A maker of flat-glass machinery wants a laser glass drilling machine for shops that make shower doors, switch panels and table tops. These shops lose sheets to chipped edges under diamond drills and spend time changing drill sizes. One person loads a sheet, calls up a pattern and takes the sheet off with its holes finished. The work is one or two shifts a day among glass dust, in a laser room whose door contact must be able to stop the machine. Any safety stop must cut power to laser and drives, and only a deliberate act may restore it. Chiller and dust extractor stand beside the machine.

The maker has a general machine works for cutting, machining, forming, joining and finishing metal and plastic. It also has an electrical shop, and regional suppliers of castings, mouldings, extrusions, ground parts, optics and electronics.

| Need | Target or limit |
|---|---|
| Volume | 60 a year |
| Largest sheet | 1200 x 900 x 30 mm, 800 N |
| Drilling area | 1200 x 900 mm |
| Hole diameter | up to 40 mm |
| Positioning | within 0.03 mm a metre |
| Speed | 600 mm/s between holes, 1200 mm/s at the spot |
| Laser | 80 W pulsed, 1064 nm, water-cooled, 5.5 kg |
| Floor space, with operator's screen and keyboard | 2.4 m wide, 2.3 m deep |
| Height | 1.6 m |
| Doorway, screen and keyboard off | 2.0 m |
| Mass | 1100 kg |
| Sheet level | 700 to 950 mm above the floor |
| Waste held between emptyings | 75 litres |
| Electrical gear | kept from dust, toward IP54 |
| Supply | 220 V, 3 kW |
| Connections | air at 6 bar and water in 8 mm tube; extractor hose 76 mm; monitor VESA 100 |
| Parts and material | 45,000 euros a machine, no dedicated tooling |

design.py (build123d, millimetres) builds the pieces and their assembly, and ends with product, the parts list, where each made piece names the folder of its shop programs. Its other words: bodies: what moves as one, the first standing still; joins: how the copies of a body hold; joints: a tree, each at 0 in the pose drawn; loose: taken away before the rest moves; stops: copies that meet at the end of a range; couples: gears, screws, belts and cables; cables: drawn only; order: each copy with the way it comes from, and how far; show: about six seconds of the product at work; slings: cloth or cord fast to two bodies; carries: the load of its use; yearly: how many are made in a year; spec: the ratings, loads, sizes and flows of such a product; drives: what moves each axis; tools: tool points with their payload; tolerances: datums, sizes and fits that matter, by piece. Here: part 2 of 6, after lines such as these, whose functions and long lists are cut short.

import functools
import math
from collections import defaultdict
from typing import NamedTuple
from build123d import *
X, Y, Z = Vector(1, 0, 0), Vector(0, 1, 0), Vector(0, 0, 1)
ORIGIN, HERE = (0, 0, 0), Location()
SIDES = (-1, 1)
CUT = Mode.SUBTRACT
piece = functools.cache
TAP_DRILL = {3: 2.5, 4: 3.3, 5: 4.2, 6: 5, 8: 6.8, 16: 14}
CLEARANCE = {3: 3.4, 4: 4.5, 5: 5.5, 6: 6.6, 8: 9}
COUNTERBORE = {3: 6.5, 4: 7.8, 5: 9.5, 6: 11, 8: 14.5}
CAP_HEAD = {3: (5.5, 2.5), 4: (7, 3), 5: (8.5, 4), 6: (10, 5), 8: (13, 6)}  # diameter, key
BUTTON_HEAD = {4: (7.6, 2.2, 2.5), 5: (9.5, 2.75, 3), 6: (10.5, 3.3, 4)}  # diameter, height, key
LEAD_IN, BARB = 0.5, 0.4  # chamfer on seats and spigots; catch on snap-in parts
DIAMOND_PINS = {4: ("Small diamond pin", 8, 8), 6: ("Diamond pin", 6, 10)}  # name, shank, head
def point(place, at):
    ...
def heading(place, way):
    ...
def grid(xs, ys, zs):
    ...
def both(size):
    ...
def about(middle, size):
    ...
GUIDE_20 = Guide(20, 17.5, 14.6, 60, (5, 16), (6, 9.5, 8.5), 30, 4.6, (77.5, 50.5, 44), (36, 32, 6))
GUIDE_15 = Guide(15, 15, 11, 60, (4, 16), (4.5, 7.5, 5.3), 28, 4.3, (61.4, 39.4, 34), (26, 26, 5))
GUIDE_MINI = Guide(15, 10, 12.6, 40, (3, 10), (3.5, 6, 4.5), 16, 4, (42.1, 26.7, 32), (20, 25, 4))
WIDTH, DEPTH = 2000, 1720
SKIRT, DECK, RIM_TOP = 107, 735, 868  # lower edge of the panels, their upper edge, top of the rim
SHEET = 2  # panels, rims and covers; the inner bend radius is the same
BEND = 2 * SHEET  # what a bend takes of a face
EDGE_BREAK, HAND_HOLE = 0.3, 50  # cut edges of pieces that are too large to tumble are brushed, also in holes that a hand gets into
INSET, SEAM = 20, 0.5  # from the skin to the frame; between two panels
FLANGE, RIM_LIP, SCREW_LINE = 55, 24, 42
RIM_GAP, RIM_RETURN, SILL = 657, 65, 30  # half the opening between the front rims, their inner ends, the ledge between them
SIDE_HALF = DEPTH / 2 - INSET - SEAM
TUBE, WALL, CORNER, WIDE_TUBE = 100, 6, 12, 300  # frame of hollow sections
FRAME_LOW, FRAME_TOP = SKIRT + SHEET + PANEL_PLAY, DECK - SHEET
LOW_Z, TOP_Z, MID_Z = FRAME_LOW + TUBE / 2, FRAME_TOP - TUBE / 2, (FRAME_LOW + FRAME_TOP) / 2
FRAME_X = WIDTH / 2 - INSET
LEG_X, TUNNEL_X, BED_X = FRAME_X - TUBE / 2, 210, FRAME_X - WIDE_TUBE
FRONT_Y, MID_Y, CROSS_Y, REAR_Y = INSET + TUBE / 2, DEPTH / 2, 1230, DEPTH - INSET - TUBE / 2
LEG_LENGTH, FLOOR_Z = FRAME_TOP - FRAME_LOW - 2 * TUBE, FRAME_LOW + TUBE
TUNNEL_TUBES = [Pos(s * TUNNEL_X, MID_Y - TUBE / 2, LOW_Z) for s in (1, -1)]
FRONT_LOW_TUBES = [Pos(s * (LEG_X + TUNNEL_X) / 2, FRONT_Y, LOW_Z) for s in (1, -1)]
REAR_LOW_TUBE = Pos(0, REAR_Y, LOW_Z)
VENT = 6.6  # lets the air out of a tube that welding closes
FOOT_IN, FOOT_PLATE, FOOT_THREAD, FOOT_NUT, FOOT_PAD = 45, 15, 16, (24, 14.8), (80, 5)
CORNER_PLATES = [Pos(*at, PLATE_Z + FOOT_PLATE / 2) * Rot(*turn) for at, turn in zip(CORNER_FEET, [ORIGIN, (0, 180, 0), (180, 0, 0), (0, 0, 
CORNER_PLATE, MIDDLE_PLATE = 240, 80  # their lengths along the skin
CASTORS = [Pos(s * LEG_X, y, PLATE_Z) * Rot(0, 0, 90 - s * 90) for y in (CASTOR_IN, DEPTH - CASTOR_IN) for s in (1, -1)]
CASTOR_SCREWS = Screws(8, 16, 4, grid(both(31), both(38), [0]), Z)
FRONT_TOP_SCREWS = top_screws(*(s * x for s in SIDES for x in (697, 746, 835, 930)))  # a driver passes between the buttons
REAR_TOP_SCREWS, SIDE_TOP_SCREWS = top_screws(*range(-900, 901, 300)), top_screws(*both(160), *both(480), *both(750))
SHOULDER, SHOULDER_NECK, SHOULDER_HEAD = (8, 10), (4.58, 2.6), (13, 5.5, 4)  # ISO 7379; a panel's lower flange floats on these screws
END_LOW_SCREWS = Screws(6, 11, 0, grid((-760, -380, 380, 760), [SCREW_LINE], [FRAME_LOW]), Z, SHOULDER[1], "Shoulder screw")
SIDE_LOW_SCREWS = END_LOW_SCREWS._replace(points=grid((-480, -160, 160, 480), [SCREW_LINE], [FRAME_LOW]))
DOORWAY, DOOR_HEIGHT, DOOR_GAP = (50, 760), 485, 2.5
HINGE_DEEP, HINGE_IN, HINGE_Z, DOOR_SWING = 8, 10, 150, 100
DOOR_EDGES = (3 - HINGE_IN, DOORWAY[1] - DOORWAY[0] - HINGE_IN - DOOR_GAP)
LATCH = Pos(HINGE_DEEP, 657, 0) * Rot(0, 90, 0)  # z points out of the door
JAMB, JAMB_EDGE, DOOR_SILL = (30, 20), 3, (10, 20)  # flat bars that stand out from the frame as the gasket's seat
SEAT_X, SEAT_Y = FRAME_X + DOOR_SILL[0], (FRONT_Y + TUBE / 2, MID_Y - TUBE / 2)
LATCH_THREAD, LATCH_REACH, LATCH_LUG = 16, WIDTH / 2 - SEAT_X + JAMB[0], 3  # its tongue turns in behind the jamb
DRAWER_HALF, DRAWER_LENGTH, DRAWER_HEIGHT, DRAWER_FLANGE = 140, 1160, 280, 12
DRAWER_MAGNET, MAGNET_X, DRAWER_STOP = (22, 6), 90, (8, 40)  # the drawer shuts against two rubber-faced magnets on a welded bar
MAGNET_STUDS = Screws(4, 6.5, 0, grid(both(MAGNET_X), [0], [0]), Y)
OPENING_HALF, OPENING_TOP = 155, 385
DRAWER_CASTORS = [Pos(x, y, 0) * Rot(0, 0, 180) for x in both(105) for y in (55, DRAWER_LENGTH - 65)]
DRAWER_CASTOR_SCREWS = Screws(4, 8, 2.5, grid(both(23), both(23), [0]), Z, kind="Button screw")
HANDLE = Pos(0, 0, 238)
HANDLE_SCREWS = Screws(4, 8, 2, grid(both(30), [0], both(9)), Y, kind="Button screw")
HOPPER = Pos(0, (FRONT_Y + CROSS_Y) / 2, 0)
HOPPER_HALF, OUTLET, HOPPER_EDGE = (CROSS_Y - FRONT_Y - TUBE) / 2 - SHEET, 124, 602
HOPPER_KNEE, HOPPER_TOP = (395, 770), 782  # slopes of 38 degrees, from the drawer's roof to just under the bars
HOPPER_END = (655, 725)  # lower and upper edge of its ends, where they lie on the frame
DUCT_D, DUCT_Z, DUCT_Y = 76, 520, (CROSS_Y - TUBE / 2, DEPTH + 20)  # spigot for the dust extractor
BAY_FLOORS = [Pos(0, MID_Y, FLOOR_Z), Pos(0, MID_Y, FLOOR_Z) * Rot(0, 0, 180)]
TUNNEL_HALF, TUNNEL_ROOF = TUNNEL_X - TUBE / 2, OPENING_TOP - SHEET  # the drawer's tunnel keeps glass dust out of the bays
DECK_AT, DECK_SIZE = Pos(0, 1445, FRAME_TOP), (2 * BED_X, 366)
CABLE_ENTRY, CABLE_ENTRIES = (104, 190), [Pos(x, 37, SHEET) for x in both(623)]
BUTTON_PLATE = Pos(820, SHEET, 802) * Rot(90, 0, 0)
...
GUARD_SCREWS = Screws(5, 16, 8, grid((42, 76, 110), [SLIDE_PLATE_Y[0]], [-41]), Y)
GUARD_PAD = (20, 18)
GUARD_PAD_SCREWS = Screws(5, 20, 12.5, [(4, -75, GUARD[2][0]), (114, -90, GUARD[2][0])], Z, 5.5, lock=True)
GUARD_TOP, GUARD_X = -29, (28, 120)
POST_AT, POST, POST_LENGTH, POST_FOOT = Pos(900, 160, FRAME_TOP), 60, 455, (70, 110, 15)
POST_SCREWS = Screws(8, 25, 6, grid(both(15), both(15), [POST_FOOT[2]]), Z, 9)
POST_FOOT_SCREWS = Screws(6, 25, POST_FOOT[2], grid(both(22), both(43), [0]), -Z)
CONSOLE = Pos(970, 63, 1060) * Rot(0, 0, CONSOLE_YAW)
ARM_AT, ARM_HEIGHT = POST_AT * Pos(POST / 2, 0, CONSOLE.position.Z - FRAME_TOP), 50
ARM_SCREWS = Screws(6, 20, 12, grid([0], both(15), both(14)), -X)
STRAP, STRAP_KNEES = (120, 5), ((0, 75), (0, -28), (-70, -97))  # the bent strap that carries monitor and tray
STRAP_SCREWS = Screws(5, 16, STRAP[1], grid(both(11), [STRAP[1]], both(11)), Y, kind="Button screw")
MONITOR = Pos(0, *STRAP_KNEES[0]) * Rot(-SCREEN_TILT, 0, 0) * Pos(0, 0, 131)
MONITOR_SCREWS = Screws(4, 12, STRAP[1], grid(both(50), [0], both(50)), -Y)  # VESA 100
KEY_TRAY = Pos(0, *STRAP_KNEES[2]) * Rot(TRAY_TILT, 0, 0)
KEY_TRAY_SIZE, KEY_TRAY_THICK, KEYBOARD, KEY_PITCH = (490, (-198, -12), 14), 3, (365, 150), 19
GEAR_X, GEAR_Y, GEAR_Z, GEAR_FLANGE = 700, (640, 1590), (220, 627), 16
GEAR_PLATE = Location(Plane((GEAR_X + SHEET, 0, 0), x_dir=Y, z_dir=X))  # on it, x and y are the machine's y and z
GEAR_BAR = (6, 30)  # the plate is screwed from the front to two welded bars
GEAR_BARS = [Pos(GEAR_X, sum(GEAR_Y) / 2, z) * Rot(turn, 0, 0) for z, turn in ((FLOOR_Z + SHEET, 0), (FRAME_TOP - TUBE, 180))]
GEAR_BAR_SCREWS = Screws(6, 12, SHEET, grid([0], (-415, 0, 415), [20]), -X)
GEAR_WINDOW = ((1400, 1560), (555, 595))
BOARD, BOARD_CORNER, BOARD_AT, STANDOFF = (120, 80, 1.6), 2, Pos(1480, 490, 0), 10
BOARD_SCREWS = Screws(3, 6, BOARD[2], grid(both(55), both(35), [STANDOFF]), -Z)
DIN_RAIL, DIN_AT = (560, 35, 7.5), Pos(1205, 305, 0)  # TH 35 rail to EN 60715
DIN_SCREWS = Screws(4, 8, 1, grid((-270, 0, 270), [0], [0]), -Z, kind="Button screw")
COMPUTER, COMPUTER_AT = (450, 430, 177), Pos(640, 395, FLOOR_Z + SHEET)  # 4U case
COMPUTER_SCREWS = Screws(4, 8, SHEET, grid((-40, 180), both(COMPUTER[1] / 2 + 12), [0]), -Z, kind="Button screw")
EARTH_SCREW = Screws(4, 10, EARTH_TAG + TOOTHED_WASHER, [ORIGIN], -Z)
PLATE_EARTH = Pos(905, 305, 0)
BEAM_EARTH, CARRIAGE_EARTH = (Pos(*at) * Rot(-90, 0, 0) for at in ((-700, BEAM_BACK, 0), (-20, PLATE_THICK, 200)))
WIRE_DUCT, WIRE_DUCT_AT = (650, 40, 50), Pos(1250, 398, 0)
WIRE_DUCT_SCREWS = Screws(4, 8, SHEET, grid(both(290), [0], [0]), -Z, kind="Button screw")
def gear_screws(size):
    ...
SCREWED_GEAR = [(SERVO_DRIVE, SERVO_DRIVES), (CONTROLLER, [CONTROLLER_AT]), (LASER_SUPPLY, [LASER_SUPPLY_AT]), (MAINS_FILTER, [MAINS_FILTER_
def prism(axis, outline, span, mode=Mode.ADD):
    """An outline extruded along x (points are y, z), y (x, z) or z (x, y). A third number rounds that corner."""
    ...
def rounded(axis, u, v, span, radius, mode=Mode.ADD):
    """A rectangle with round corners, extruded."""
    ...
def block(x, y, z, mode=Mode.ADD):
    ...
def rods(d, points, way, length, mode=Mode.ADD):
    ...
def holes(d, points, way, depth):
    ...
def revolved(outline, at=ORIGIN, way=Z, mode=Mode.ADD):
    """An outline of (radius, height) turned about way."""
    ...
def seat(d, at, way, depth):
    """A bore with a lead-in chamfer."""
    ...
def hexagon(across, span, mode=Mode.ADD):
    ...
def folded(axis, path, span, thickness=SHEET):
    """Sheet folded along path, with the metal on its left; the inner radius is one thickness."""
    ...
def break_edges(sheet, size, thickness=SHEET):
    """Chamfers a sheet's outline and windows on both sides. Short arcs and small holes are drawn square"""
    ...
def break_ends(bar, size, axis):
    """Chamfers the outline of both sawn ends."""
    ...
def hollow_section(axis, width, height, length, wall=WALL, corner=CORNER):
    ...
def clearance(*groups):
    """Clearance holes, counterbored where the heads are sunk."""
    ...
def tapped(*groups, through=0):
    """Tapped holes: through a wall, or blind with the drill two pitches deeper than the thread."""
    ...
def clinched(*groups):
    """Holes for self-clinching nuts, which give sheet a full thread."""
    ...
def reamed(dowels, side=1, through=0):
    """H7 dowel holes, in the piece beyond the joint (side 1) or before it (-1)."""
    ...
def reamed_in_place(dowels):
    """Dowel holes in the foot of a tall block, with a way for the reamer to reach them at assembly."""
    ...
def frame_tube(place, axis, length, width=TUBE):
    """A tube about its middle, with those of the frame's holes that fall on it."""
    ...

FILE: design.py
@piece
def make_tunnel_tube():
    return frame_tube(TUNNEL_TUBES[0], "y", DEPTH - 2 * INSET - TUBE)


@piece
def make_front_low_tube():
    return frame_tube(FRONT_LOW_TUBES[0], "x", LEG_X - TUNNEL_X - TUBE)


@piece
def make_rear_low_tube():
    return frame_tube(REAR_LOW_TUBE, "x", 2 * LEG_X - TUBE)


@piece
def make_leg():
    with BuildPart() as leg:
        hollow_section("z", TUBE, TUBE, LEG_LENGTH)
        holes(VENT, [(-TUBE / 2, 0, 0)], X, WALL)
    return leg.part


@piece
def make_corner_plate():
    edge = FOOT_IN - INSET
    with BuildPart() as plate:
        rounded("z", (edge - TUBE, edge), (-edge, CORNER_PLATE - edge), about(0, FOOT_PLATE), 5)
        holes(FOOT_THREAD, [(0, 0, -FOOT_PLATE / 2)], Z, FOOT_PLATE)
        tapped(CASTOR_SCREWS.moved(CASTORS[0]).within(CORNER_PLATES[0]), through=FOOT_PLATE)
    return plate.part


@piece
def make_foot_plate():
    edge = FOOT_IN - INSET
    with BuildPart() as plate:
        rounded("z", about(0, MIDDLE_PLATE), (-edge, TUBE - edge), about(0, FOOT_PLATE), 5)
        holes(FOOT_THREAD, [(0, 0, -FOOT_PLATE / 2)], Z, FOOT_PLATE)
    return plate.part


@piece
def make_bed_pad():
    with BuildPart() as pad:
        block(about(0, BED_PAD[0]), about(0, BED_PAD[1]), (0, BED_PAD[2]))
        tapped(BED_RAIL_SCREWS.moved(Pos(0, 0, BED_PAD[2])), through=BED_PAD[2])
    return pad.part


def drive_seats(place, thread, sensors):
    """The holes in a bed for one ball screw drive."""
    tail = place * Pos(thread, 0, 0)
    tapped(BRACKET_SCREWS.moved(place), TAIL_SCREWS.moved(tail))
    for dowels in (BRACKET_DOWELS.moved(place), TAIL_DOWELS.moved(tail)):
        reamed(dowels, through=BED_THICK)
    if sensors:
        tapped(SENSOR_SCREW.moved(*(place * at for at in sensors)))


def y_bed(side):
    """The rail is set against its shoulder, and the bellows' skirts ride along its two edges."""
    local, (width, length) = Y_BEDS[side].inverse(), (high - low for low, high in Y_BED)
    datum = Y_RAIL_X + GUIDE_20.width / 2 - sum(Y_BED[0]) / 2
    with BuildPart() as bed:
        block(about(0, width), about(0, length), (0, BED_THICK))
        block((side * datum, side * (datum + Y_DATUM)), about(0, length), (BED_THICK, BED_THICK + DATUM))
        tapped(GUIDE_20.rail_screws(Y_RAIL_LENGTH).moved(local * Y_RAILS[side]))
        drive_seats(local * Y_DRIVES[side], Y_THREAD, Y_SENSORS if side > 0 else [])
    return bed.part


@piece
def make_right_rail_bed():
    return y_bed(1)


@piece
def make_left_rail_bed():
    return y_bed(-1)


FLOOR_NUTS = [COMPUTER_SCREWS.moved(COMPUTER_AT).within(BAY_FLOORS[0])]


def bay_floor(*nuts):
    wall, half = TUNNEL_HALF + SHEET, (REAR_Y - FRONT_Y - TUBE) / 2 - SHEET
    with BuildPart() as floor:
        folded("y", [(wall, TUNNEL_ROOF - FLOOR_Z), (wall, 0), (LEG_X - 15, 0)], both(half))
        block((LEG_X - TUBE / 2 - SHEET, LEG_X), about(0, TUBE + 2 * SHEET), (0, SHEET), CUT)  # round the middle leg
        clinched(*nuts)
    return floor.part


@piece
def make_right_floor():
    return bay_floor(*FLOOR_NUTS)


@piece
def make_left_floor():
    return bay_floor()


@piece
def make_tunnel_roof(edge=EDGE_BREAK):
    """Lies on the floors' upstands, closes the tunnel's far end, and takes the hopper's outlet."""
    back, outlet_y = REAR_Y - TUBE / 2 - SHEET, about(HOPPER.position.Y, 2 * HOPPER_HALF)
    with BuildPart() as roof:
        folded("x", [(SHEET + SEAM, TUNNEL_ROOF), (back, TUNNEL_ROOF), (back, FLOOR_Z - 25)], both(TUNNEL_HALF - SEAM))
        block(both(TUNNEL_HALF + 2 * SHEET), (outlet_y[0], back - 2 * BEND), (TUNNEL_ROOF, OPENING_TOP))
        block(both(OUTLET), outlet_y, (TUNNEL_ROOF, OPENING_TOP), CUT)
        break_edges(roof, edge)
    return roof.part


@piece
def make_hopper_slope(edge=EDGE_BREAK):
    with BuildPart() as slope:
        folded("y", [(OUTLET, TUNNEL_ROOF), (OUTLET, HOPPER_KNEE[0]), (HOPPER_EDGE, HOPPER_KNEE[1]), (HOPPER_EDGE, HOPPER_TOP)], both(HOPPER_HALF))
        break_edges(slope, edge)
    return slope.part


@piece
def make_hopper_ledge(edge=EDGE_BREAK):
    """Closes the bay between the right slope and the frame, beyond the sheet's edge."""
    with BuildPart() as ledge:
        folded("y", [(BED_X, TOP_Z + 20), (BED_X, HOPPER_TOP), (HOPPER_EDGE, HOPPER_TOP), (HOPPER_EDGE, HOPPER_TOP - 18)], both(HOPPER_HALF))
        break_edges(ledge, edge)
    return ledge.part


@piece
def make_hopper_front(edge=EDGE_BREAK):
    (low, high), wall = HOPPER_END, HOPPER_EDGE + SHEET
    lower = [(OUTLET + 12, OPENING_TOP), (OUTLET + 12, HOPPER_KNEE[0] - 5), (490, low), (BED_X, low)]
    ear = [(HOPPER_EDGE - 12, HOPPER_TOP), (520, high)]  # rises with a slope above the frame
    over_trough = [(-wall, HOPPER_TOP), (-wall, high), (-BED_X, high)]
    with BuildPart() as end:
        prism("y", [*lower, (BED_X, HOPPER_TOP), *ear, *((-x, z) for x, z in ear[::-1]), *over_trough, *((-x, z) for x, z in lower[::-1])], (0, SHEET))
        break_edges(end, edge)
    return end.part


@piece
def make_hopper_back(edge=EDGE_BREAK):
    with BuildPart() as end:
        add(make_hopper_front(edge=0))
        holes(DUCT_D - 2 * SHEET, [(0, 0, DUCT_Z)], Y, SHEET)
        break_edges(end, edge)
    return end.part


@piece
def make_dust_duct(edge=EDGE_BREAK):
    with BuildPart() as duct:
        rods(DUCT_D, [ORIGIN], Y, DUCT_Y[1] - DUCT_Y[0])
        holes(DUCT_D - 2 * SHEET, [ORIGIN], Y, DUCT_Y[1] - DUCT_Y[0])
        if edge:
            chamfer(duct.edges().filter_by(GeomType.CIRCLE), edge)
    return duct.part


@piece
def make_rear_deck(edge=EDGE_BREAK):
    with BuildPart() as deck:
        rounded("z", about(0, DECK_SIZE[0]), about(0, DECK_SIZE[1]), (0, SHEET), 5)
        for at in CABLE_ENTRIES:
            rounded("z", about(at.position.X, CABLE_ENTRY[0]), about(at.position.Y, CABLE_ENTRY[1]), (0, SHEET), 6, CUT)
        break_edges(deck, edge)
    return deck.part


@piece
def make_y_chain_tray(edge=EDGE_BREAK):
    """A trough between the left slope and the frame; its inner wall keeps the debris off the chain."""
    with BuildPart() as tray:
        folded("y", [(-BED_X, FRAME_TOP - CORNER), (-BED_X, TROUGH_Z), (-HOPPER_EDGE, TROUGH_Z), (-HOPPER_EDGE, HOPPER_TOP)], both(HOPPER_HALF))
        clinched(Y_CHAIN_ANCHOR.moved(Y_CHAIN).within(HOPPER))
        break_edges(tray, edge)
    return tray.part


@piece
def make_drawer_stop():
    with BuildPart() as bar:
        block(both(TUNNEL_HALF), (0, DRAWER_STOP[0]), about(0, DRAWER_STOP[1]))
        tapped(MAGNET_STUDS, through=DRAWER_STOP[0])
    return bar.part


@piece
def make_plate_bar():
    with BuildPart() as bar:
        block((-GEAR_BAR[0], 0), about(0, GEAR_Y[1] - GEAR_Y[0]), (0, GEAR_BAR[1]))
        tapped(GEAR_BAR_SCREWS, through=GEAR_BAR[0])
    return bar.part


@piece
def make_conduit():
    with BuildPart() as conduit:
        hollow_section("z", *CONDUIT, *CONDUIT_WALL)
    return conduit.part


@piece
def make_valve_stand():
    with BuildPart() as stand:
        hollow_section("x", VALVE_STAND[1], VALVE_STAND[2], VALVE_STAND[0], *STAND_WALL)
        tapped(VALVE_SCREWS.moved(Pos(0, 0, -VALVE_STAND[2] / 2)), through=STAND_WALL[0])
    return stand.part


@piece
def make_door_jamb():
    with BuildPart() as jamb:
        rounded("z", about(0, JAMB[0]), about(0, JAMB[1]), about(0, LEG_LENGTH), JAMB_EDGE)
    return jamb.part


@piece
def make_door_sill():
    with BuildPart() as sill:
        Box(DOOR_SILL[0], SEAT_Y[1] - SEAT_Y[0], DOOR_SILL[1])
    return sill.part


# ---------------------------------------------------------------- Panels and rims: the face lies on y = 0, the inside toward +y


def panel(half, returns, top_screws, low_screws, feet):
    """A panel that hangs on the frame by its upper flange; its lower flange is notched for the foot plates."""
    with BuildPart() as part:
        folded("x", [(FLANGE, DECK), (0, DECK), (0, SKIRT), (FLANGE, SKIRT)], both(half - BEND))
        folded("z", [(-half, returns), (-half, 0), (half, 0), (half, returns)], (SKIRT + BEND, DECK - BEND))
        for span in feet:
            block(span, (INSET - 1, FLANGE), (SKIRT, FRAME_LOW), CUT)
        clearance(top_screws)
        holes(CLEARANCE[SHOULDER[0]], low_screws.points, -Z, SHOULDER[1])
    return part.part


def corner_notches(height):
    for s in SIDES:
        block((s * (WIDTH / 2 - FLANGE - 1), s * WIDTH / 2), (INSET, FLANGE), height, CUT)


def end_panel(top_screws, foot):
    corners = [(s * (FRAME_X - TUBE - 2), s * (WIDTH / 2 - BEND)) for s in SIDES]
    with BuildPart() as part:
        add(panel(WIDTH / 2, INSET, top_screws, END_LOW_SCREWS, [*corners, about(foot, MIDDLE_PLATE + 4)]))
        corner_notches((FRAME_TOP, DECK))
    return part.part


@piece
def make_front_panel(edge=EDGE_BREAK):
    with BuildPart() as front:
        add(end_panel(FRONT_TOP_SCREWS, TUNNEL_X))
        block(both(RIM_GAP - 5), (SILL, FLANGE), (FRAME_TOP, DECK), CUT)
        block(both(OPENING_HALF + BEND + 2), (0, FLANGE), (SKIRT, OPENING_TOP), CUT)
        block((0, TUNNEL_X), (INSET - 1, FLANGE), (SKIRT, FRAME_LOW), CUT)
        jamb, deep = (SKIRT + 2 * BEND, OPENING_TOP - 3), INSET + CORNER
        folded("z", [(-TUNNEL_X, 0), (-OPENING_HALF, 0), (-OPENING_HALF, deep)], jamb)
        folded("z", [(OPENING_HALF, deep), (OPENING_HALF, 0), (TUNNEL_X, 0)], jamb)
        break_edges(front, edge)
    return front.part


@piece
def make_rear_panel(edge=EDGE_BREAK):
    with BuildPart() as rear:
        add(end_panel(REAR_TOP_SCREWS, -TUNNEL_X))
        holes(DUCT_D + 4, [(0, 0, DUCT_Z)], Y, SHEET)
        for d, places in ((BUTTON_HOLE, [MAIN_SWITCH, KEY_SWITCH]), (GLAND_THREAD + 0.5, [MAINS_GLAND]), (SOCKET_THREAD + 0.2, [INTERLOCK]), (BULKHEAD_THREAD + 0.5, BULKHEADS), (FAN_HOLE, [FAN, OUTLET_FILTER])):
            holes(d, [at.position for at in places], Y, SHEET)
        clearance(FAN_SCREWS.moved(FAN))
        clinched(FILTER_SCREWS.moved(OUTLET_FILTER))
        break_edges(rear, edge)
    return rear.part


def side_panel():
    corners = [(s * (DEPTH / 2 - INSET - CORNER_PLATE - 2), s * (SIDE_HALF - BEND)) for s in SIDES]
    return panel(SIDE_HALF, INSET - 2, SIDE_TOP_SCREWS, SIDE_LOW_SCREWS, [*corners, about(0, MIDDLE_PLATE + 4)])


@piece
def make_left_panel(edge=EDGE_BREAK):
    with BuildPart() as left:
        add(side_panel())
        break_edges(left, edge)
    return left.part


@piece
def make_door_panel(edge=EDGE_BREAK):
    with BuildPart() as right:
        add(side_panel())
        for s in SIDES:
            rounded("y", (s * DOORWAY[0], s * DOORWAY[1]), about(MID_Z, DOOR_HEIGHT), (0, SHEET), 2, CUT)
        break_edges(right, edge)
    return right.part


def rim(span, returns, screws, edge=0):
    with BuildPart() as part:
        folded("x", [(RIM_LIP, RIM_TOP), (0, RIM_TOP), (0, DECK), (FLANGE, DECK)], (span[0] + BEND, span[1] - BEND))
        folded("z", [(span[0], returns[0]), (span[0], 0), (span[1], 0), (span[1], returns[1])], (DECK + BEND, RIM_TOP - BEND))
        corner_notches((DECK, DECK + SHEET))
        clearance(screws)
        break_edges(part, edge)
    return part.part


@piece
def make_side_rim(edge=EDGE_BREAK):
    return rim(both(SIDE_HALF), (INSET, INSET), SIDE_TOP_SCREWS, edge)


@piece
def make_rear_rim(edge=EDGE_BREAK):
    return rim(both(WIDTH / 2), (INSET, INSET), REAR_TOP_SCREWS, edge)


@piece
def make_left_front_rim(edge=EDGE_BREAK):
    return rim((-WIDTH / 2, -RIM_GAP), (INSET, RIM_RETURN), FRONT_TOP_SCREWS, edge)


@piece
def make_right_front_rim(edge=EDGE_BREAK):
    centre = BUTTON_PLATE.position
    with BuildPart() as part:
        add(rim((RIM_GAP, WIDTH / 2), (RIM_RETURN, INSET), FRONT_TOP_SCREWS))
        rounded("y", about(centre.X, BUTTON_WINDOW[0]), about(centre.Z, BUTTON_WINDOW[1]), (0, SHEET), 3, CUT)
        holes(BUTTON_STUDS.d, BUTTON_STUDS.moved(BUTTON_PLATE).points, -Y, SHEET)
        break_edges(part, edge)
    return part.part


@piece
def make_button_plate():
    with BuildPart() as plate:
        rounded("z", about(0, BUTTON_WINDOW[0] + 20), about(0, BUTTON_WINDOW[1] + 36), (-SHEET, 0), 4)
        holes(BUTTON_HOLE, grid([STOP_X, *BUTTON_X], [0], [0]), -Z, SHEET)
        holes(CLEARANCE[BUTTON_STUDS.d], BUTTON_STUDS.points, -Z, SHEET)
        for x, y, _ in USB_AT:
            block(about(x, 17), about(y, 9), (-SHEET, 0), CUT)
    return plate.part


@piece
def make_door(edge=EDGE_BREAK):
    half, (hinged, free) = DOOR_HEIGHT / 2 - DOOR_GAP, DOOR_EDGES
    with BuildPart() as door:
        folded("y", [(HINGE_DEEP - 16, -half), (HINGE_DEEP, -half), (HINGE_DEEP, half), (HINGE_DEEP - 16, half)], (hinged, free - BEND))
        folded("z", [(HINGE_DEEP, hinged), (HINGE_DEEP, free), (HINGE_DEEP - 9.5, free)], both(half - BEND))  # this flange stops the door on the jamb
        holes(LATCH_THREAD + 0.3, [LATCH.position], -X, SHEET)
        break_edges(door, edge)
    return door.part


DRAWER_NUTS = [DRAWER_CASTOR_SCREWS.moved(*DRAWER_CASTORS), HANDLE_SCREWS.moved(HANDLE)]


@piece
def make_drawer_pan(edge=EDGE_BREAK):
    with BuildPart() as pan:
        folded("x", [(0, DRAWER_HEIGHT), (0, 0), (DRAWER_LENGTH, 0), (DRAWER_LENGTH, DRAWER_HEIGHT)], both(DRAWER_HALF - SHEET))
        clinched(*DRAWER_NUTS)
        break_edges(pan, edge)
    return pan.part


@piece
def make_drawer_side(edge=EDGE_BREAK):
    half, top = DRAWER_LENGTH / 2, DRAWER_HEIGHT - 2 * BEND
    with BuildPart() as side:
        prism("x", [(-half, 0, BEND), (half, 0, BEND), (half, top), (-half, top)], (-SHEET, 0))
        folded("y", [(0, top), (0, DRAWER_HEIGHT), (-DRAWER_FLANGE, DRAWER_HEIGHT)], both(half - 3))
        break_edges(side, edge)
    return side.part


GEAR_NUTS = [gear_screws(size).moved(*places) for size, places in SCREWED_GEAR]
GEAR_NUTS += [EARTH_SCREW.moved(PLATE_EARTH), DIN_SCREWS.moved(DIN_AT), WIRE_DUCT_SCREWS.moved(WIRE_DUCT_AT), BOARD_SCREWS.moved(BOARD_AT * Pos(0, 0, -STANDOFF))]


@piece
def make_electrical_plate():
    low, top = GEAR_Z
    with BuildPart() as plate:
        folded("y", [(GEAR_X + GEAR_FLANGE, top), (GEAR_X, top), (GEAR_X, low), (GEAR_X + GEAR_FLANGE, low)], GEAR_Y)
        rounded("x", *GEAR_WINDOW, (GEAR_X, GEAR_X + SHEET), 15, CUT)
        clearance(GEAR_BAR_SCREWS.moved(*GEAR_BARS))
        clinched(*(screws.moved(GEAR_PLATE) for screws in GEAR_NUTS))
    return plate.part


@piece
def make_interface_board():
    with BuildPart() as board:
        rounded("z", about(0, BOARD[0]), about(0, BOARD[1]), (0, BOARD[2]), BOARD_CORNER)
        holes(3.2, BOARD_SCREWS.back(-STANDOFF), Z, BOARD[2])
    return board.part


# ---------------------------------------------------------------- Bed: origins lie on the bed rail's seat


@piece
def make_bar_foot():
    x, y, lug = about(0, BAR_FOOT[0]), about(0, BAR_FOOT[1]), THUMB_SCREW.position
    with BuildPart() as foot:
        block(x, y, (GUIDE_15.top, BAR_Z))
        block((x[0], 2 * lug.X - x[0]), (y[0], lug.Y - 1.5), (5, GUIDE_15.top))  # lug for the thumb screw
        clearance(BAR_FOOT_SCREWS)
        tapped(BAR_SCREWS)
        holes(4, [lug], -Y, BAR_FOOT[1])
    return foot.part


@piece
def make_support_bar(edge=EDGE_BREAK):
    with BuildPart() as bar:
        block(about(0, BAR[0]), (-BAR_FOOT[1] / 2, BAR_SPAN + BAR_FOOT[1] / 2), (BAR_Z, BAR_Z + BAR[1]))
        clearance(BAR_SCREWS.moved(*BAR_ENDS))
        tapped(FACING_SCREWS, EDGE_STOP_SCREWS.moved(*STOP_STATIONS))
        break_ends(bar, edge, Axis.Y)
    return bar.part


@piece
def make_bar_facing():
    low = BAR_Z + BAR[1]
    with BuildPart() as facing:
        block(about(0, BAR[0]), (-BAR_FOOT[1] / 2, BAR_SPAN + BAR_FOOT[1] / 2), (low, low + FACING))
        holes(COUNTERBORE[BAR_SCREWS.d], BAR_SCREWS.moved(*BAR_ENDS).back(BAR[1]), Z, FACING)
        clearance(FACING_SCREWS, EDGE_STOP_SCREWS.moved(*STOP_STATIONS)._replace(sunk=0))
    return facing.part

def puck(size, screws):
    (d, height), bore, head = size, CLEARANCE[screws.d] / 2, COUNTERBORE[screws.d] / 2
    with BuildPart() as part:
        revolved([(bore, 0), (d / 2, 0), (d / 2, height - 1), (d / 2 - 1, height), (head, height), (head, height - screws.sunk), (bore, height - screws.sunk)])
    return part.part


@piece
def make_edge_stop():
    return puck(EDGE_STOP, EDGE_STOP_SCREWS)


@piece
def make_clamp_anvil():
    """Carries the cylinder, and reaches back under the sheet's edge."""
    (boss, end), front, floor, top = ANVIL_BOSS, -BAR_FOOT[1] / 2, BAR_Z + ANVIL_FLOOR, GLASS_LEVEL - CLAMP_PAD[2]
    with BuildPart() as anvil:
        prism("x", [(front, BAR_Z), (end, BAR_Z), (end, top, 3), (boss, top, 3), (boss, floor, 10), (front, floor)], about(0, BAR[0]))
        clearance(ANVIL_SCREWS, CYLINDER_SCREWS.moved(CLAMP_CYLINDER))
    return anvil.part


@piece
def make_clamp_finger():
    yoke, jaw = CLAMP_CYLINDER.position + Z * YOKE_TOP, GLASS_LEVEL + CLAMP_OPENING + CLAMP_PAD[2]
    with BuildPart() as finger:
        folded("x", [(yoke.Y - CLAMP_YOKE[1] / 2, yoke.Z), (FINGER_KNEE, yoke.Z), (FINGER_KNEE, jaw), (CLAMP_PAD_Y + CLAMP_PAD[1] / 2, jaw)], about(0, FINGER[0]), FINGER[1])
        clearance(FINGER_SCREWS.moved(CLAMP_CYLINDER))
    return finger.part


# ---------------------------------------------------------------- Ball screw drives


@piece
def make_motor_bracket():
    """Holds the fixed bearings and the servo's pilot on one axis; the coupling is reached from above."""
    with BuildPart() as bracket:
        block((-BRACKET_LENGTH, -CAP_GAP), both(AXIS_HEIGHT), both(AXIS_HEIGHT))
        rounded("z", (12 - BRACKET_LENGTH, -2 * BEARING[2] - 6), both(25), (-24, AXIS_HEIGHT), 11, CUT)
        seat(BEARING[1], BRACKET_FACE.position, -X, 2 * BEARING[2] - CAP_GAP)
        holes(BEARING[1] - 6, [ORIGIN], -X, 45)
        seat(SERVO[2], (-BRACKET_LENGTH, 0, 0), X, 4)
        holes(COUPLING[0] + 4, [(-BRACKET_LENGTH, 0, 0)], X, 24)
        clearance(BRACKET_SCREWS)
        tapped(CAP_SCREWS, SERVO_SCREWS)
        reamed_in_place(BRACKET_DOWELS)
    return bracket.part


@piece
def make_bearing_cap():
    """Its two wings carry the buffers."""
    half = [(CAP[0] / 2, -CAP[0] / 2, 3), (CAP[0] / 2, 14, 7), (AXIS_HEIGHT, 14, 3), (AXIS_HEIGHT, AXIS_HEIGHT, 3)]
    with BuildPart() as cap:
        prism("x", half + [(-y, z, r) for y, z, r in half[::-1]], (0, CAP[1]))
        holes(BEARING[1] - 5, [ORIGIN], X, CAP[1])
        clearance(CAP_SCREWS)
        tapped(BUFFER_STUDS.moved(CAP_FACE), through=CAP[1])
    return cap.part


def spacer(journal, bearing):
    with BuildPart() as ring:
        length = journal[1] - journal[2] + TAKE_UP - 2 * bearing[2]
        rods(journal[0] + 5, [ORIGIN], Z, length)
        seat(journal[0] + 0.1, (0, 0, length), -Z, length)
    return ring.part


@piece
def make_bearing_spacer():
    return spacer(JOURNAL, BEARING)


@piece
def make_tail_support():
    with BuildPart() as tail:
        block((0, TAIL), both(AXIS_HEIGHT), both(AXIS_HEIGHT))
        seat(BEARING[1], ORIGIN, X, BEARING[2] + 1)  # the floating bearing's outer ring slides here
        holes(BEARING[1] - 8, [ORIGIN], X, TAIL)
        clearance(TAIL_SCREWS)
        tapped(BUFFER_STUDS.moved(TURNED_ROUND))
        reamed_in_place(TAIL_DOWELS)
    return tail.part


@piece
def make_nut_housing():
    with BuildPart() as housing:
        Box(*NUT_HOUSING)
        seat(NUT[0], (-NUT_HOUSING[0] / 2, 0, 0), X, NUT_HOUSING[0])
        tapped(NUT_SCREWS, HOUSING_SCREWS)
    return housing.part


def nut_room(half_length, across):
    """The way for the screw and the pocket for its nut, under a foot or saddle."""
    channel, pocket, top = SCREW_D / 2 + 3.5, 60, NUT_HOUSING[2] / 2
    block(both(half_length), both(channel), (SLIDE_LOW, channel), CUT)
    rounded("z", both(pocket), across, (SLIDE_LOW, top), 9, CUT)
    clearance(HOUSING_SCREWS)


@piece
def make_gantry_foot():
    with BuildPart() as foot:
        block(both(FOOT_HALF), (FOOT_OUTER, -FOOT_INNER), (SLIDE_LOW, SLIDE_LOW + SLIDE_THICK))
        nut_room(FOOT_HALF, (-39, 60))
        clearance(BLOCK_SCREWS.moved(*FOOT_BLOCKS))
        tapped(CHEEK_SCREWS)
        reamed(CHEEK_DOWELS)
    return foot.part


@piece
def make_cheek_shim():
    with BuildPart() as shim:
        rounded("y", both(FOOT_HALF), (SLIDE_LOW, SLIDE_LOW + SLIDE_THICK - 1), (FOOT_OUTER - SHIM, FOOT_OUTER), 3)
        holes(CLEARANCE[CHEEK_SCREWS.d], CHEEK_SCREWS.points + CHEEK_DOWELS.points, -Y, SHIM)
    return shim.part


@piece
def make_bellows_hood(edge=EDGE_BREAK):
    top = HOOD_TOP - FRAME_TOP
    with BuildPart() as hood:
        folded("y", [(128, SHEET), (103, SHEET), (103, top), (-51, top), (-51, BED_THICK + 1)], about(0, HOOD_LENGTH))
        clearance(HOOD_SCREWS)
        break_edges(hood, edge)
    return hood.part


# ---------------------------------------------------------------- Gantry


@piece
def make_beam():
    local = BEAM.inverse()
    with BuildPart() as beam:
        hollow_section("x", BEAM_DEEP, 2 * BEAM_HALF, BEAM_SPAN[1] - BEAM_SPAN[0])
        taps = [*(STRIP_SCREWS.moved(strip) for strip in STRIPS), JUNCTION_SCREWS.moved(JUNCTION_AT), EARTH_SCREW.moved(BEAM_EARTH), CHAIN_END_SCREWS.moved(Y_CHAIN_END).within(GANTRY)]
        tapped(*(screws.moved(local) for screws in taps), through=WALL)
        holes(CABLE_HOLE, [point(local, MOTOR_CABLE_AT)], Y, BEAM_DEEP)
        holes(SENSOR_HOLE, [point(local, SENSOR_CABLE_AT)], Y, BEAM_DEEP)
    return beam.part


@piece
def make_x_rail_bed():
    with BuildPart() as bed:
        block(X_BED[0], (0, BED_THICK), X_BED[1])
        block(X_BED[0], (-DATUM, 0), (X_BED[1][0], -X_RAIL_Z - GUIDE_20.width / 2))  # the lower rail lies on this shoulder
        tapped(GUIDE_20.rail_screws(X_RAIL_LENGTH).moved(*X_RAILS))
        drive_seats(X_DRIVE, X_THREAD, X_SENSORS)
        holes(SENSOR_HOLE, [SENSOR_CABLE_AT], -Y, BED_THICK)
    return bed.part


def cheek(side, upper_edge):
    """A plate that is welded to the beam; it stands on a gantry foot by its rebate, and is bolted to it."""
    low, foot = Y_AXIS_Z + SLIDE_LOW - GANTRY.position.Z, GANTRY.inverse() * GANTRY_FEET[side]
    with BuildPart() as plate:
        prism("x", [(BEAM_FRONT, low, 5), (135, low, 5), (135, -75), (120, -60), *upper_edge], (side * CHEEK_X, side * (CHEEK_X + CHEEK)))
        block((side * CHEEK_X, side * (CHEEK_X + REBATE + SHIM * (side < 0))), both(200), (low, low + SLIDE_THICK), CUT)
        clearance(CHEEK_SCREWS.moved(foot))
        reamed(CHEEK_DOWELS.moved(foot), -1, through=CHEEK)
    return plate.part


@piece
def make_right_cheek():
    return cheek(1, [(BEAM_BACK + 2, BEAM_HALF + SHEET, 3), (BEAM_FRONT, BEAM_HALF + SHEET, 3)])


@piece
def make_left_cheek():
    return cheek(-1, [(BEAM_BACK + 16, 60), (BEAM_BACK, 60), (BEAM_BACK, -BEAM_HALF), (46, -BEAM_HALF), (46, -BEAM_HALF - 6), (BEAM_FRONT, -BEAM_HALF - 6, 3)])


@piece
def make_beam_cap():
    with BuildPart() as cap:
        rounded("x", (BED_THICK, BEAM_BACK), both(BEAM_HALF), (BEAM_X[0], BEAM_SPAN[0]), CORNER)
        tapped(END_PLATE_SCREWS, through=END_PLATE)
    return cap.part


@piece
def make_beam_end_plate():
    """Comes off to let the X servo out."""
    with BuildPart() as plate:
        rounded("x", (BEAM_FRONT, BEAM_BACK + 4), both(BEAM_HALF + SHEET), (BEAM_X[0] - END_PLATE, BEAM_X[0]), 3)
        clearance(END_PLATE_SCREWS, MOTOR_COVER_SCREWS)
        tapped(MAST_THREAD.moved(MAST))
    return plate.part


@piece
def make_x_chain_tray(edge=EDGE_BREAK):
    with BuildPart() as tray:
        folded("x", [(BEAM_BACK, X_TRAY_Z + 36), (BEAM_BACK, X_TRAY_Z), (BEAM_BACK + 84, X_TRAY_Z), (BEAM_BACK + 84, X_TRAY_Z + 30)], X_TRAY_X)
        clinched(X_CHAIN_ANCHOR.moved(X_CHAIN))
        break_edges(tray, edge)
    return tray.part


@piece
def make_beam_strip(edge=EDGE_BREAK):
    with BuildPart() as strip:
        folded("x", [(43, BEAM_HALF + SHEET), (BEAM_FRONT, BEAM_HALF + SHEET), (BEAM_FRONT, STRIP_LIP)], about(0, BEAM_X[1] - BEAM_X[0] - 1))
        clearance(STRIP_SCREWS)
        break_edges(strip, edge)
    return strip.part


@piece
def make_bellows_guide():
    with BuildPart() as guide:
        folded("x", [(GUIDE_Y[1], BEAM_HALF), (GUIDE_Y[0], BEAM_HALF), (GUIDE_Y[0], GUIDE_EDGE)], about(0, GUIDE_LENGTH))
    return guide.part


@piece
def make_strip_clamp():
    with BuildPart() as clamp:
        rounded("z", about(0, STRIP_CLAMP[0]), about(0, STRIP_CLAMP[1]), (0, STRIP_CLAMP[2]), 4)
        holes(CLEARANCE[STRIP_SCREWS.d], [ORIGIN], Z, STRIP_CLAMP[2])
    return clamp.part


@piece
def make_motor_cover(edge=EDGE_BREAK):
    with BuildPart() as cover:
        folded("z", [(BEAM_X[0], -60), (BEAM_X[0], BEAM_FRONT), (MOTOR_COVER_X, BEAM_FRONT)], both(STRIP_LIP - 1))
        block((BEAM_X[0], BEAM_X[0] + SHEET), (BEAM_FRONT + 15, 0), both(44), CUT)  # round the servo's end
        clinched(MOTOR_COVER_SCREWS)
        break_edges(cover, edge)
    return cover.part


@piece
def make_mast():
    with BuildPart() as mast:
        hexagon(MAST_BAR[0], (0, MAST_BAR[1]))
        tapped(MAST_THREAD._replace(way=Z), MAST_THREAD.moved(Pos(0, 0, MAST_BAR[1])))
    return mast.part


@piece
def make_mast_saddle():
    """The bow on the mast, over which a spare loop of hose is hung."""
    inner, depth, thick, arc = MAST_SADDLE
    with BuildPart() as saddle:
        with BuildSketch(Plane.XZ), Locations((0, -inner)):
            Circle(inner + depth)
            Circle(inner, mode=CUT)
            with Locations((0, inner)):
                Rectangle(30, 2 * MAST_FLAT)  # seat for the lock nut
            Polygon((0, 0), *((s * 200 * math.sin(math.radians(arc / 2)), 200 * math.cos(math.radians(arc / 2))) for s in (1, -1)), align=None, mode=Mode.INTERSECT)
        extrude(amount=thick / 2, both=True)
        fillet(saddle.edges().filter_by(Axis.Y).filter_by(lambda edge: abs(edge.center().X) > inner / 2), 4)
        holes(MAST_THREAD.d, [(0, 0, -MAST_FLAT)], Z, depth + MAST_FLAT)
    return saddle.part


# ---------------------------------------------------------------- X carriage


@piece
def make_saddle():
    top = SLIDE_LOW + SLIDE_THICK
    with BuildPart() as saddle:
        block(SADDLE_X, both(SADDLE_HALF), (SLIDE_LOW, top))
        for s in SIDES:
            block(about(0, RIB[0]), about(s * RIB_Y, RIB[1]), (top, top + RIB[2]))  # passes between the strips' lips
            block(SADDLE_X, (s * (RIB_Y + RIB[1] / 2), s * SADDLE_HALF), (top - SADDLE_STEP, top), CUT)  # clears the bellows' guide
        nut_room(SADDLE_X[1], both(39))
        clearance(BLOCK_SCREWS.moved(*SADDLE_BLOCKS))
        tapped(RIB_SCREWS.within(SADDLE))
        reamed(RIB_DOWELS.within(SADDLE))
    return saddle.part


@piece
def make_carriage_plate():
    with BuildPart() as plate:
        outline = [(-PLATE_HALF, PLATE_LOW, 4), (PLATE_HALF, PLATE_LOW, 4), (PLATE_HALF, WING_Z, 20), (WING_X, WING_Z), (WING_X, SHELF_Z), (-PLATE_HALF, SHELF_Z, 4)]
        prism("y", outline, (0, PLATE_THICK))
        clearance(RIB_SCREWS, WINDOW_SCREWS.moved(*WINDOW_PLATES))
        tapped(Z_CHANNEL_SCREWS, through=PLATE_THICK)
        tapped(SHELF_FRONT_SCREWS, EARTH_SCREW.moved(CARRIAGE_EARTH))
        reamed(RIB_DOWELS, -1, through=PLATE_THICK)
        reamed(Z_CHANNEL_DOWELS)
        reamed(SHELF_DOWELS)
    return plate.part


@piece
def make_window_plate():
    thick = about(0, WINDOW_PLATE[0])
    with BuildPart() as plate:
        block(thick, (0, WINDOW_PLATE[1]), (0, SHELF_Z - WING_Z))
        for span in WINDOWS:
            rounded("x", span, WINDOW_Z, thick, 6, CUT)
        tapped(WINDOW_SCREWS, SHELF_SCREWS)
        tapped(HANGER_SCREWS, through=WINDOW_PLATE[0])
    return plate.part


@piece
def make_shelf():
    thick = (SHELF_Z, SHELF_TOP)
    with BuildPart() as shelf:
        rounded("z", SHELF[0], SHELF[1], thick, 3)
        rounded("z", *SHELF_SLOT, thick, 12, CUT)
        clearance(SHELF_SCREWS.moved(*WINDOW_PLATES), SHELF_FRONT_SCREWS, BULKHEAD_SCREWS.moved(BULKHEAD_AT), CRADLE_SCREWS.moved(*CRADLES))
        tapped(LASER_SCREWS.moved(LASER_AT), through=SHELF[2])
        tapped(*COVER_SCREWS)
        for dowels in (SHELF_DOWELS, BULKHEAD_DOWELS.moved(BULKHEAD_AT)):
            reamed(dowels, -1, through=SHELF[2])
    return shelf.part


@piece
def make_laser_cover(edge=EDGE_BREAK):
    (x0, x1), (y0, y1) = ((low - SHEET, high + SHEET) for low, high in SHELF[:2])
    low, top = COVER_Z
    with BuildPart() as cover:
        folded("y", [(x1, low), (x1, top), (x0, top), (x0, low)], (y0 + BEND, y1 - BEND))
        folded("x", [(y1, low), (y1, top), (y0, top), (y0, low)], (x0 + BEND, x1 - BEND))
        block((x0, FOLD_X + BULKHEAD[0][1] + 1), (y0, y0 + SHEET), (low, UPPER_FOLD_Z + BULKHEAD[2] + 0.5), CUT)  # round the bulkhead
        clearance(*COVER_SCREWS)
        break_edges(cover, edge)
    return cover.part


@piece
def make_chain_hanger():
    end, face = X_CHAIN_END.position, SHELF[0][0]
    with BuildPart() as hanger:
        folded("y", [(end.X - CHAIN_END[0] / 2, end.Z + CHAIN_END[1]), (face, end.Z + CHAIN_END[1]), (face, WING_Z + 92)], (200, end.Y + CHAIN_WIDTH / 2))
        clearance(HANGER_SCREWS.moved(WINDOW_PLATES[1]))
        clinched(CHAIN_END_SCREWS.moved(X_CHAIN_END))
    return hanger.part


# ---------------------------------------------------------------- Optics: origins lie on the beam


@piece
def make_optics_bulkhead():
    with BuildPart() as bulkhead:
        block(BULKHEAD[0], (0, BULKHEAD[1]), (-BEAM_HEIGHT, BULKHEAD[2]))
        holes(BEAM_HOLE, [ORIGIN], Y, BULKHEAD[1])
        tapped(BULKHEAD_SCREWS, UPPER_SCREWS.moved(UPPER_FOLD).within(BULKHEAD_AT))
        reamed(BULKHEAD_DOWELS)
        reamed(UPPER_DOWELS.moved(UPPER_FOLD).within(BULKHEAD_AT))
    return bulkhead.part


@piece
def make_optics_cradle():
    with BuildPart() as cradle:
        block(about(0, CRADLE[0]), about(0, CRADLE[1]), (-BEAM_HEIGHT, -0.5))
        holes(OUTPUT_HEAD[0], [(0, -CRADLE[1] / 2, 0)], Y, CRADLE[1])
        tapped(CRADLE_SCREWS, CRADLE_CAP_SCREWS)
    return cradle.part


@piece
def make_optics_cap():
    with BuildPart() as cap:
        block(about(0, CRADLE[0]), about(0, CRADLE[1]), (0.5, 23))
        holes(OUTPUT_HEAD[0], [(0, -CRADLE[1] / 2, 0)], Y, CRADLE[1])
        clearance(CRADLE_CAP_SCREWS)
    return cap.part


def mirror_bores(mount, top, port):
    """The bore for a fold mirror's mount, whose far end takes the bellows' collar."""
    up = heading(mount, Z)
    holes(MOUNT_FLANGE[0] + 1, [up * MOUNT_SEAT], up, top - MOUNT_SEAT)
    seat(PORT, up * MOUNT_SEAT, -up, MOUNT_SEAT + port)
    tapped(MOUNT_SCREWS.moved(mount))


@piece
def make_upper_mirror_housing():
    x, y, z = UPPER_HOUSING
    with BuildPart() as housing:
        block(x, y, z)
        block((x[0] - EAR[0], x[1] + EAR[0]), (y[1] - EAR[1], y[1]), (z[0], 38))
        mirror_bores(HERE, z[1], -z[0])
        holes(BEAM_HOLE, [ORIGIN], Y, y[1])
        clearance(UPPER_SCREWS)
        reamed(UPPER_DOWELS, -1, through=EAR[1])
    return housing.part


@piece
def make_lower_mirror_housing():
    x, y, z = LOWER_HOUSING
    with BuildPart() as housing:
        block(x, y, z)
        block((x[0], x[0] + EAR[1]), (y[0] - EAR[0], y[1] + EAR[0]), z)
        mirror_bores(LOWER_MOUNT, -z[0], z[1])
        holes(BEAM_HOLE, [ORIGIN], -X, -x[0])
        clearance(LOWER_SCREWS)
        reamed(LOWER_DOWELS, -1, through=EAR[1])
    return housing.part


@piece
def make_bellows_collar():
    """Its spigot is bonded into a mirror housing, and a cuff of the beam bellows is clipped to its neck."""
    bore, spigot, flange, neck, top = COLLAR_BORE / 2, (PORT - GLUE_PLAY) / 2, COLLAR[0] / 2, CUFF[0] / 2, COLLAR[1] + CUFF[1]
    lower = [(bore, -SPIGOT), (spigot - LEAD_IN, -SPIGOT), (spigot, LEAD_IN - SPIGOT), (spigot, 0), (flange, 0)]
    with BuildPart() as collar:
        revolved([*lower, (flange, COLLAR[1]), (neck, COLLAR[1]), (neck, top - LEAD_IN), (neck - LEAD_IN, top), (bore, top)])
    return collar.part


# ---------------------------------------------------------------- Z module and head


@piece
def make_z_channel(edge=EDGE_BREAK):
    width, depth, wall = Z_CHANNEL
    with BuildPart() as channel:
        block(about(0, width), (-depth, 0), Z_CHANNEL_Z)
        block(about(0, width - 2 * wall), (-depth, -wall), Z_CHANNEL_Z, CUT)
        clearance(Z_CHANNEL_SCREWS)
        holes(KEY_HOLE, [(at.X, 0, at.Z) for at in hub_screws(Z_COUPLING).moved(Z_DRIVE * Z_COUPLING_AT).points], -Y, wall)  # to the coupling's screws
        taps = [GUIDE_MINI.rail_screws(Z_RAIL_LENGTH).moved(*Z_RAILS), Z_BRACKET_SCREWS.moved(Z_DRIVE), Z_TAIL_SCREWS.moved(Z_DRIVE * Pos(Z_THREAD, 0, 0)), SENSOR_SCREW.moved(*Z_SENSORS)]
        tapped(*taps, through=wall)
        reamed(Z_CHANNEL_DOWELS, -1, through=wall)
        for dowels in Z_DRIVE_DOWELS:
            reamed(dowels, through=wall)
        break_ends(channel, edge, Axis.Z)
    return channel.part


@piece
def make_z_motor_bracket():
    with BuildPart() as bracket:
        block((-Z_BRACKET_LENGTH, -CAP_GAP), both(Z_BLOCK_HALF), (-Z_AXIS_HEIGHT, Z_FRONT))
        block((-Z_BRACKET_LENGTH, Z_SHOULDER - Z_STEP), both(Z_BLOCK_HALF), (Z_FRONT, Z_BLOCK_HALF))
        rounded("z", (8 - Z_BRACKET_LENGTH, -2 * Z_BEARING[2] - 4), both(19), (-Z_AXIS_HEIGHT, 18), 9, CUT)  # round the coupling
        seat(Z_BEARING[1], BRACKET_FACE.position, -X, 2 * Z_BEARING[2] - CAP_GAP)
        holes(Z_BEARING[1] - 4, [ORIGIN], -X, 30)
        seat(Z_SERVO[2], (-Z_BRACKET_LENGTH, 0, 0), X, 4)
        holes(Z_COUPLING[0] + 3, [(-Z_BRACKET_LENGTH, 0, 0)], X, 18)
        clearance(Z_BRACKET_SCREWS)
        tapped(Z_CAP_SCREWS, Z_SERVO_SCREWS, Z_COVER_SCREWS)
        reamed(Z_BRACKET_DOWELS, -1)
    return bracket.part


@piece
def make_z_bearing_cap():
    with BuildPart() as cap:
        rounded("x", about(0, Z_CAP[0]), about(0, Z_CAP[0]), (0, Z_CAP[1]), 3)
        holes(Z_BEARING[1] - 5, [ORIGIN], X, Z_CAP[1])
        clearance(Z_CAP_SCREWS)
    return cap.part


@piece
def make_z_bearing_spacer():
    return spacer(Z_JOURNAL, Z_BEARING)


@piece
def make_z_tail_support():
    with BuildPart() as tail:
        block((0, Z_TAIL), both(Z_BLOCK_HALF), (-Z_AXIS_HEIGHT, Z_FRONT))
        seat(Z_TAIL_BEARING[1], ORIGIN, X, Z_TAIL_BEARING[2] + 1)
        holes(Z_TAIL_BEARING[1] - 4, [ORIGIN], X, Z_TAIL)
        clearance(Z_TAIL_SCREWS)
        tapped(Z_COVER_SCREWS.within(Pos(Z_THREAD, 0, 0)))
        reamed(Z_TAIL_DOWELS, -1)
    return tail.part


@piece
def make_z_carriage():
    """Rides on the four blocks and holds the nut; its ears pass the cover strip on both sides."""
    body, whole = Z_SLIDE_LENGTH
    with BuildPart() as carriage:
        block((-whole, 0), both(Z_SLIDE_HALF), (Z_SLIDE_LOW, Z_EAR[1]))
        block((-whole, 0), both(Z_EAR[0]), (Z_SLIDE_TOP, Z_EAR[1]), CUT)
        rounded("z", (-whole - 20, -body), both(Z_EAR[0]), (Z_SLIDE_LOW, Z_EAR[1]), 7, CUT)  # clears the motor bracket
        seat(Z_NUT[0], ORIGIN, -X, Z_NUT[1] - Z_NUT_FLANGE[1] + 1)
        holes(Z_SCREW_D + 2, [ORIGIN], -X, whole)
        clearance(Z_BLOCK_SCREWS.moved(*Z_BLOCKS))
        tapped(Z_NUT_SCREWS, SLIDE_PLATE_SCREWS)
        reamed(SLIDE_PLATE_DOWELS)
    return carriage.part


@piece
def make_z_cover(edge=EDGE_BREAK):
    with BuildPart() as cover:
        rounded("z", (Z_SHOULDER - Z_STEP + 1, Z_THREAD + Z_TAIL), both(Z_BLOCK_HALF - 1), (Z_FRONT, Z_FRONT + SHEET), 2)
        clearance(Z_COVER_SCREWS)
        break_edges(cover, edge)
    return cover.part

@piece
def make_slide_plate():
    (low, top), left, right = SLIDE_PLATE_Z, -Z_SLIDE_HALF - 2, SCAN.position.X + SCAN_BOX[0][1]
    dog = [(left, DOG_Z + DOG_HALF, 5), (-62, DOG_Z + DOG_HALF, 2), (-62, DOG_Z - DOG_HALF, 2), (left, DOG_Z - DOG_HALF, 5)]  # for the limit sensors
    with BuildPart() as plate:
        prism("y", [(left, low, 3), (GUARD_X[1], low), (GUARD_X[1], GUARD_TOP, 3), (right, GUARD_TOP, 8), (right, top, 3), (left, top, 3), *dog], SLIDE_PLATE_Y)
        clearance(SLIDE_PLATE_SCREWS.moved(Z_SLIDE))
        tapped(GUARD_SCREWS, through=SLIDE_PLATE_Y[1] - SLIDE_PLATE_Y[0])
        tapped(ADAPTER_SCREWS.moved(SCAN))
        reamed(SLIDE_PLATE_DOWELS.moved(Z_SLIDE), -1, through=SLIDE_PLATE_Y[1] - SLIDE_PLATE_Y[0])
        reamed(ADAPTER_DOWELS.moved(SCAN))
    return plate.part


@piece
def make_head_adapter():
    x, y, z = ADAPTER
    with BuildPart() as adapter:
        rounded("x", y, z, x, 2)
        holes(BEAM_HOLE, [(x[0], 0, 0)], X, x[1] - x[0])
        clearance(SCAN_SCREWS, ADAPTER_SCREWS)
        tapped(LOWER_SCREWS.moved(LOWER_FOLD).within(SCAN), through=x[1] - x[0])
        reamed(LOWER_DOWELS.moved(LOWER_FOLD).within(SCAN), through=x[1] - x[0])
        for dowels in (SCAN_DOWELS, ADAPTER_DOWELS):
            reamed(dowels, -1, through=x[1] - x[0])
    return adapter.part


@piece
def make_nozzle_holder():
    with BuildPart() as holder:
        rounded("x", NOZZLE_HOLDER[1], NOZZLE_HOLDER[2], NOZZLE_HOLDER[0], 4)
        holes(NOZZLE_THREAD, [NOZZLE.position], Z, 10)
        holes(TAP_DRILL[NOZZLE_THREAD], [NOZZLE.position], Z, 26)  # air passage
        holes(5, [AIR_FITTING.position], -Y, 6)
        holes(TAP_DRILL[5], [AIR_FITTING.position], -Y, 12)
        clearance(HOLDER_SCREWS)
    return holder.part


@piece
def make_lens_guard():
    """Carries two pads that would meet the work before the lens does."""
    with BuildPart() as guard:
        rounded("z", *GUARD, 3)
        holes(GUARD_NOTCH, [(SCAN * LENS).position], -Z, 200)
        block(GUARD_X, (SLIDE_PLATE_Y[0] - GUARD_SCREWS.grip, SLIDE_PLATE_Y[0]), (GUARD[2][1], GUARD_TOP))
        clearance(GUARD_SCREWS)
        tapped(GUARD_PAD_SCREWS, through=GUARD[2][1] - GUARD[2][0])
    return guard.part


@piece
def make_guard_pad():
    return puck(GUARD_PAD, GUARD_PAD_SCREWS)


# ---------------------------------------------------------------- Console

POST_SLOT = [(-4, 0), (-4, -2.2), (-8, -2.2), (-8, -5), (-4, -9), (4, -9), (8, -5), (8, -2.2), (4, -2.2), (4, 0)]  # 8 mm T-slot
POST_FACE = [(-POST / 2, POST / 2), *((x + u, POST / 2 + v) for x in both(POST / 4) for u, v in POST_SLOT)]
POST_OUTLINE = [(x * c - y * s, x * s + y * c) for c, s in ((1, 0), (0, -1), (-1, 0), (0, 1)) for x, y in POST_FACE]
POST_CORE = [(0, -22), (9, -8), (22, 0), (9, 8), (0, 22), (-9, 8), (-22, 0), (-9, -8)]


@piece
def make_post(edge=EDGE_BREAK):
    span = (POST_FOOT[2], POST_FOOT[2] + POST_LENGTH)
    with BuildPart() as post:
        prism("z", POST_OUTLINE, span)
        prism("z", POST_CORE, span, CUT)
        tapped(POST_SCREWS)
        break_ends(post, edge, Axis.Z)
    return post.part


@piece
def make_post_foot():
    with BuildPart() as foot:
        rounded("z", about(0, POST_FOOT[0]), about(0, POST_FOOT[1]), (0, POST_FOOT[2]), 5)
        clearance(POST_SCREWS, POST_FOOT_SCREWS)
    return foot.part


@piece
def make_console_arm():
    local = ARM_AT.inverse() * CONSOLE
    pad = [tuple(point(local, (x, STRAP[1] + y, 0)))[:2] for x, y in ((-22, 0), (22, 0), (22, 22))]
    with BuildPart() as arm:
        prism("z", [(0, 28), (0, -50, 10), *pad, (ARM_SCREWS.grip, -36, 12), (ARM_SCREWS.grip, 28)], about(0, ARM_HEIGHT))
        clearance(ARM_SCREWS)
        tapped(STRAP_SCREWS.moved(local))
    return arm.part


@piece
def make_console_strap(edge=EDGE_BREAK):
    top, front = point(MONITOR, (0, 0, 64)), point(KEY_TRAY, (0, -160, 0))
    with BuildPart() as strap:
        folded("x", [(top.Y, top.Z), *STRAP_KNEES, (front.Y, front.Z)], about(0, STRAP[0]), STRAP[1])
        rounded("y", both(16), (28, 62), (0, STRAP[1]), 5, CUT)
        clearance(STRAP_SCREWS, MONITOR_SCREWS.moved(MONITOR))
        break_edges(strap, edge, STRAP[1])
    return strap.part


@piece
def make_keyboard_tray(edge=EDGE_BREAK):
    width, (front, back), lip = KEY_TRAY_SIZE
    with BuildPart() as tray:
        folded("x", [(front, lip), (front, 0), (back, 0), (back, lip)], about(0, width), KEY_TRAY_THICK)
        break_edges(tray, edge, KEY_TRAY_THICK)
    return tray.part


# ---------------------------------------------------------------- Bought: fasteners


def shank(d, length):
    return [(0, -length), (d / 2 - 0.12 * d, -length), (d / 2, 0.12 * d - length), (d / 2, 0)]


@piece
def make_cap_screw(d, length):
    head, key = CAP_HEAD[d]
    with BuildPart() as screw:
        revolved([*shank(d, length), (head / 2, 0), (head / 2, 0.9 * d), (head / 2 - 0.1 * d, d), (0, d)])
        hexagon(key, (0.45 * d, d), CUT)
    return screw.part


@piece
def make_button_screw(d, length):
    head, height, key = BUTTON_HEAD[d]
    with BuildPart() as screw:
        revolved([*shank(d, length), (head / 2, 0), (head / 2, 0.15 * height), (0.4 * head, 0.6 * height), (0.22 * head, height), (0, height)])
        hexagon(key, (0.4 * height, height), CUT)
    return screw.part


@piece
def make_set_screw(d, length):
    with BuildPart() as screw:
        revolved([*shank(d, length), (0, 0)])
        hexagon(d / 2, (-0.4 * length, 0), CUT)
    return screw.part


@piece
def make_shoulder_screw():
    (d, length), (neck, neck_length), (head, height, key), screw = SHOULDER, SHOULDER_NECK, SHOULDER_HEAD, END_LOW_SCREWS
    thread = [*shank(screw.d, screw.length)[:-1], (screw.d / 2, -neck_length), (neck / 2, -neck_length), (neck / 2, 0)]
    with BuildPart() as part:
        revolved([*thread, (d / 2, 0), (d / 2, length), (head / 2, length), (head / 2, length + height - LEAD_IN), (head / 2 - LEAD_IN, length + height), (0, length + height)])
        hexagon(key, (length + 0.4 * height, length + height), CUT)
    return part.part


@piece
def make_dowel(d, length):
    with BuildPart() as dowel:
        rods(d, [ORIGIN], Z, length)
        chamfer(dowel.edges().filter_by(GeomType.CIRCLE), d / 10)
    return dowel.part


@piece
def make_diamond_pin(d):
    """Its shank is pressed in; its head is relieved along x, the line to the round dowel."""
    _, shank_length, head = DIAMOND_PINS[d]
    tight, free, tip = (d + 0.02) / 2, (d - 0.01) / 2, d / 10
    with BuildPart() as pin:
        revolved([(0, 0), (free, 0), (free, head - tip), (free - tip, head), (0, head)])
        prism("z", [(0.35 * d, 0), (0, 0.7 * d), (-0.35 * d, 0), (0, -0.7 * d)], (0, head), Mode.INTERSECT)
        revolved([(0, -shank_length), (tight - tip, -shank_length), (tight, tip - shank_length), (tight, 0), (0, 0)])
    return pin.part


def hex_nut(d, across, span):
    with BuildPart() as nut:
        hexagon(across, span)
        holes(d, [(0, 0, min(span))], Z, abs(span[1] - span[0]))
    return nut.part
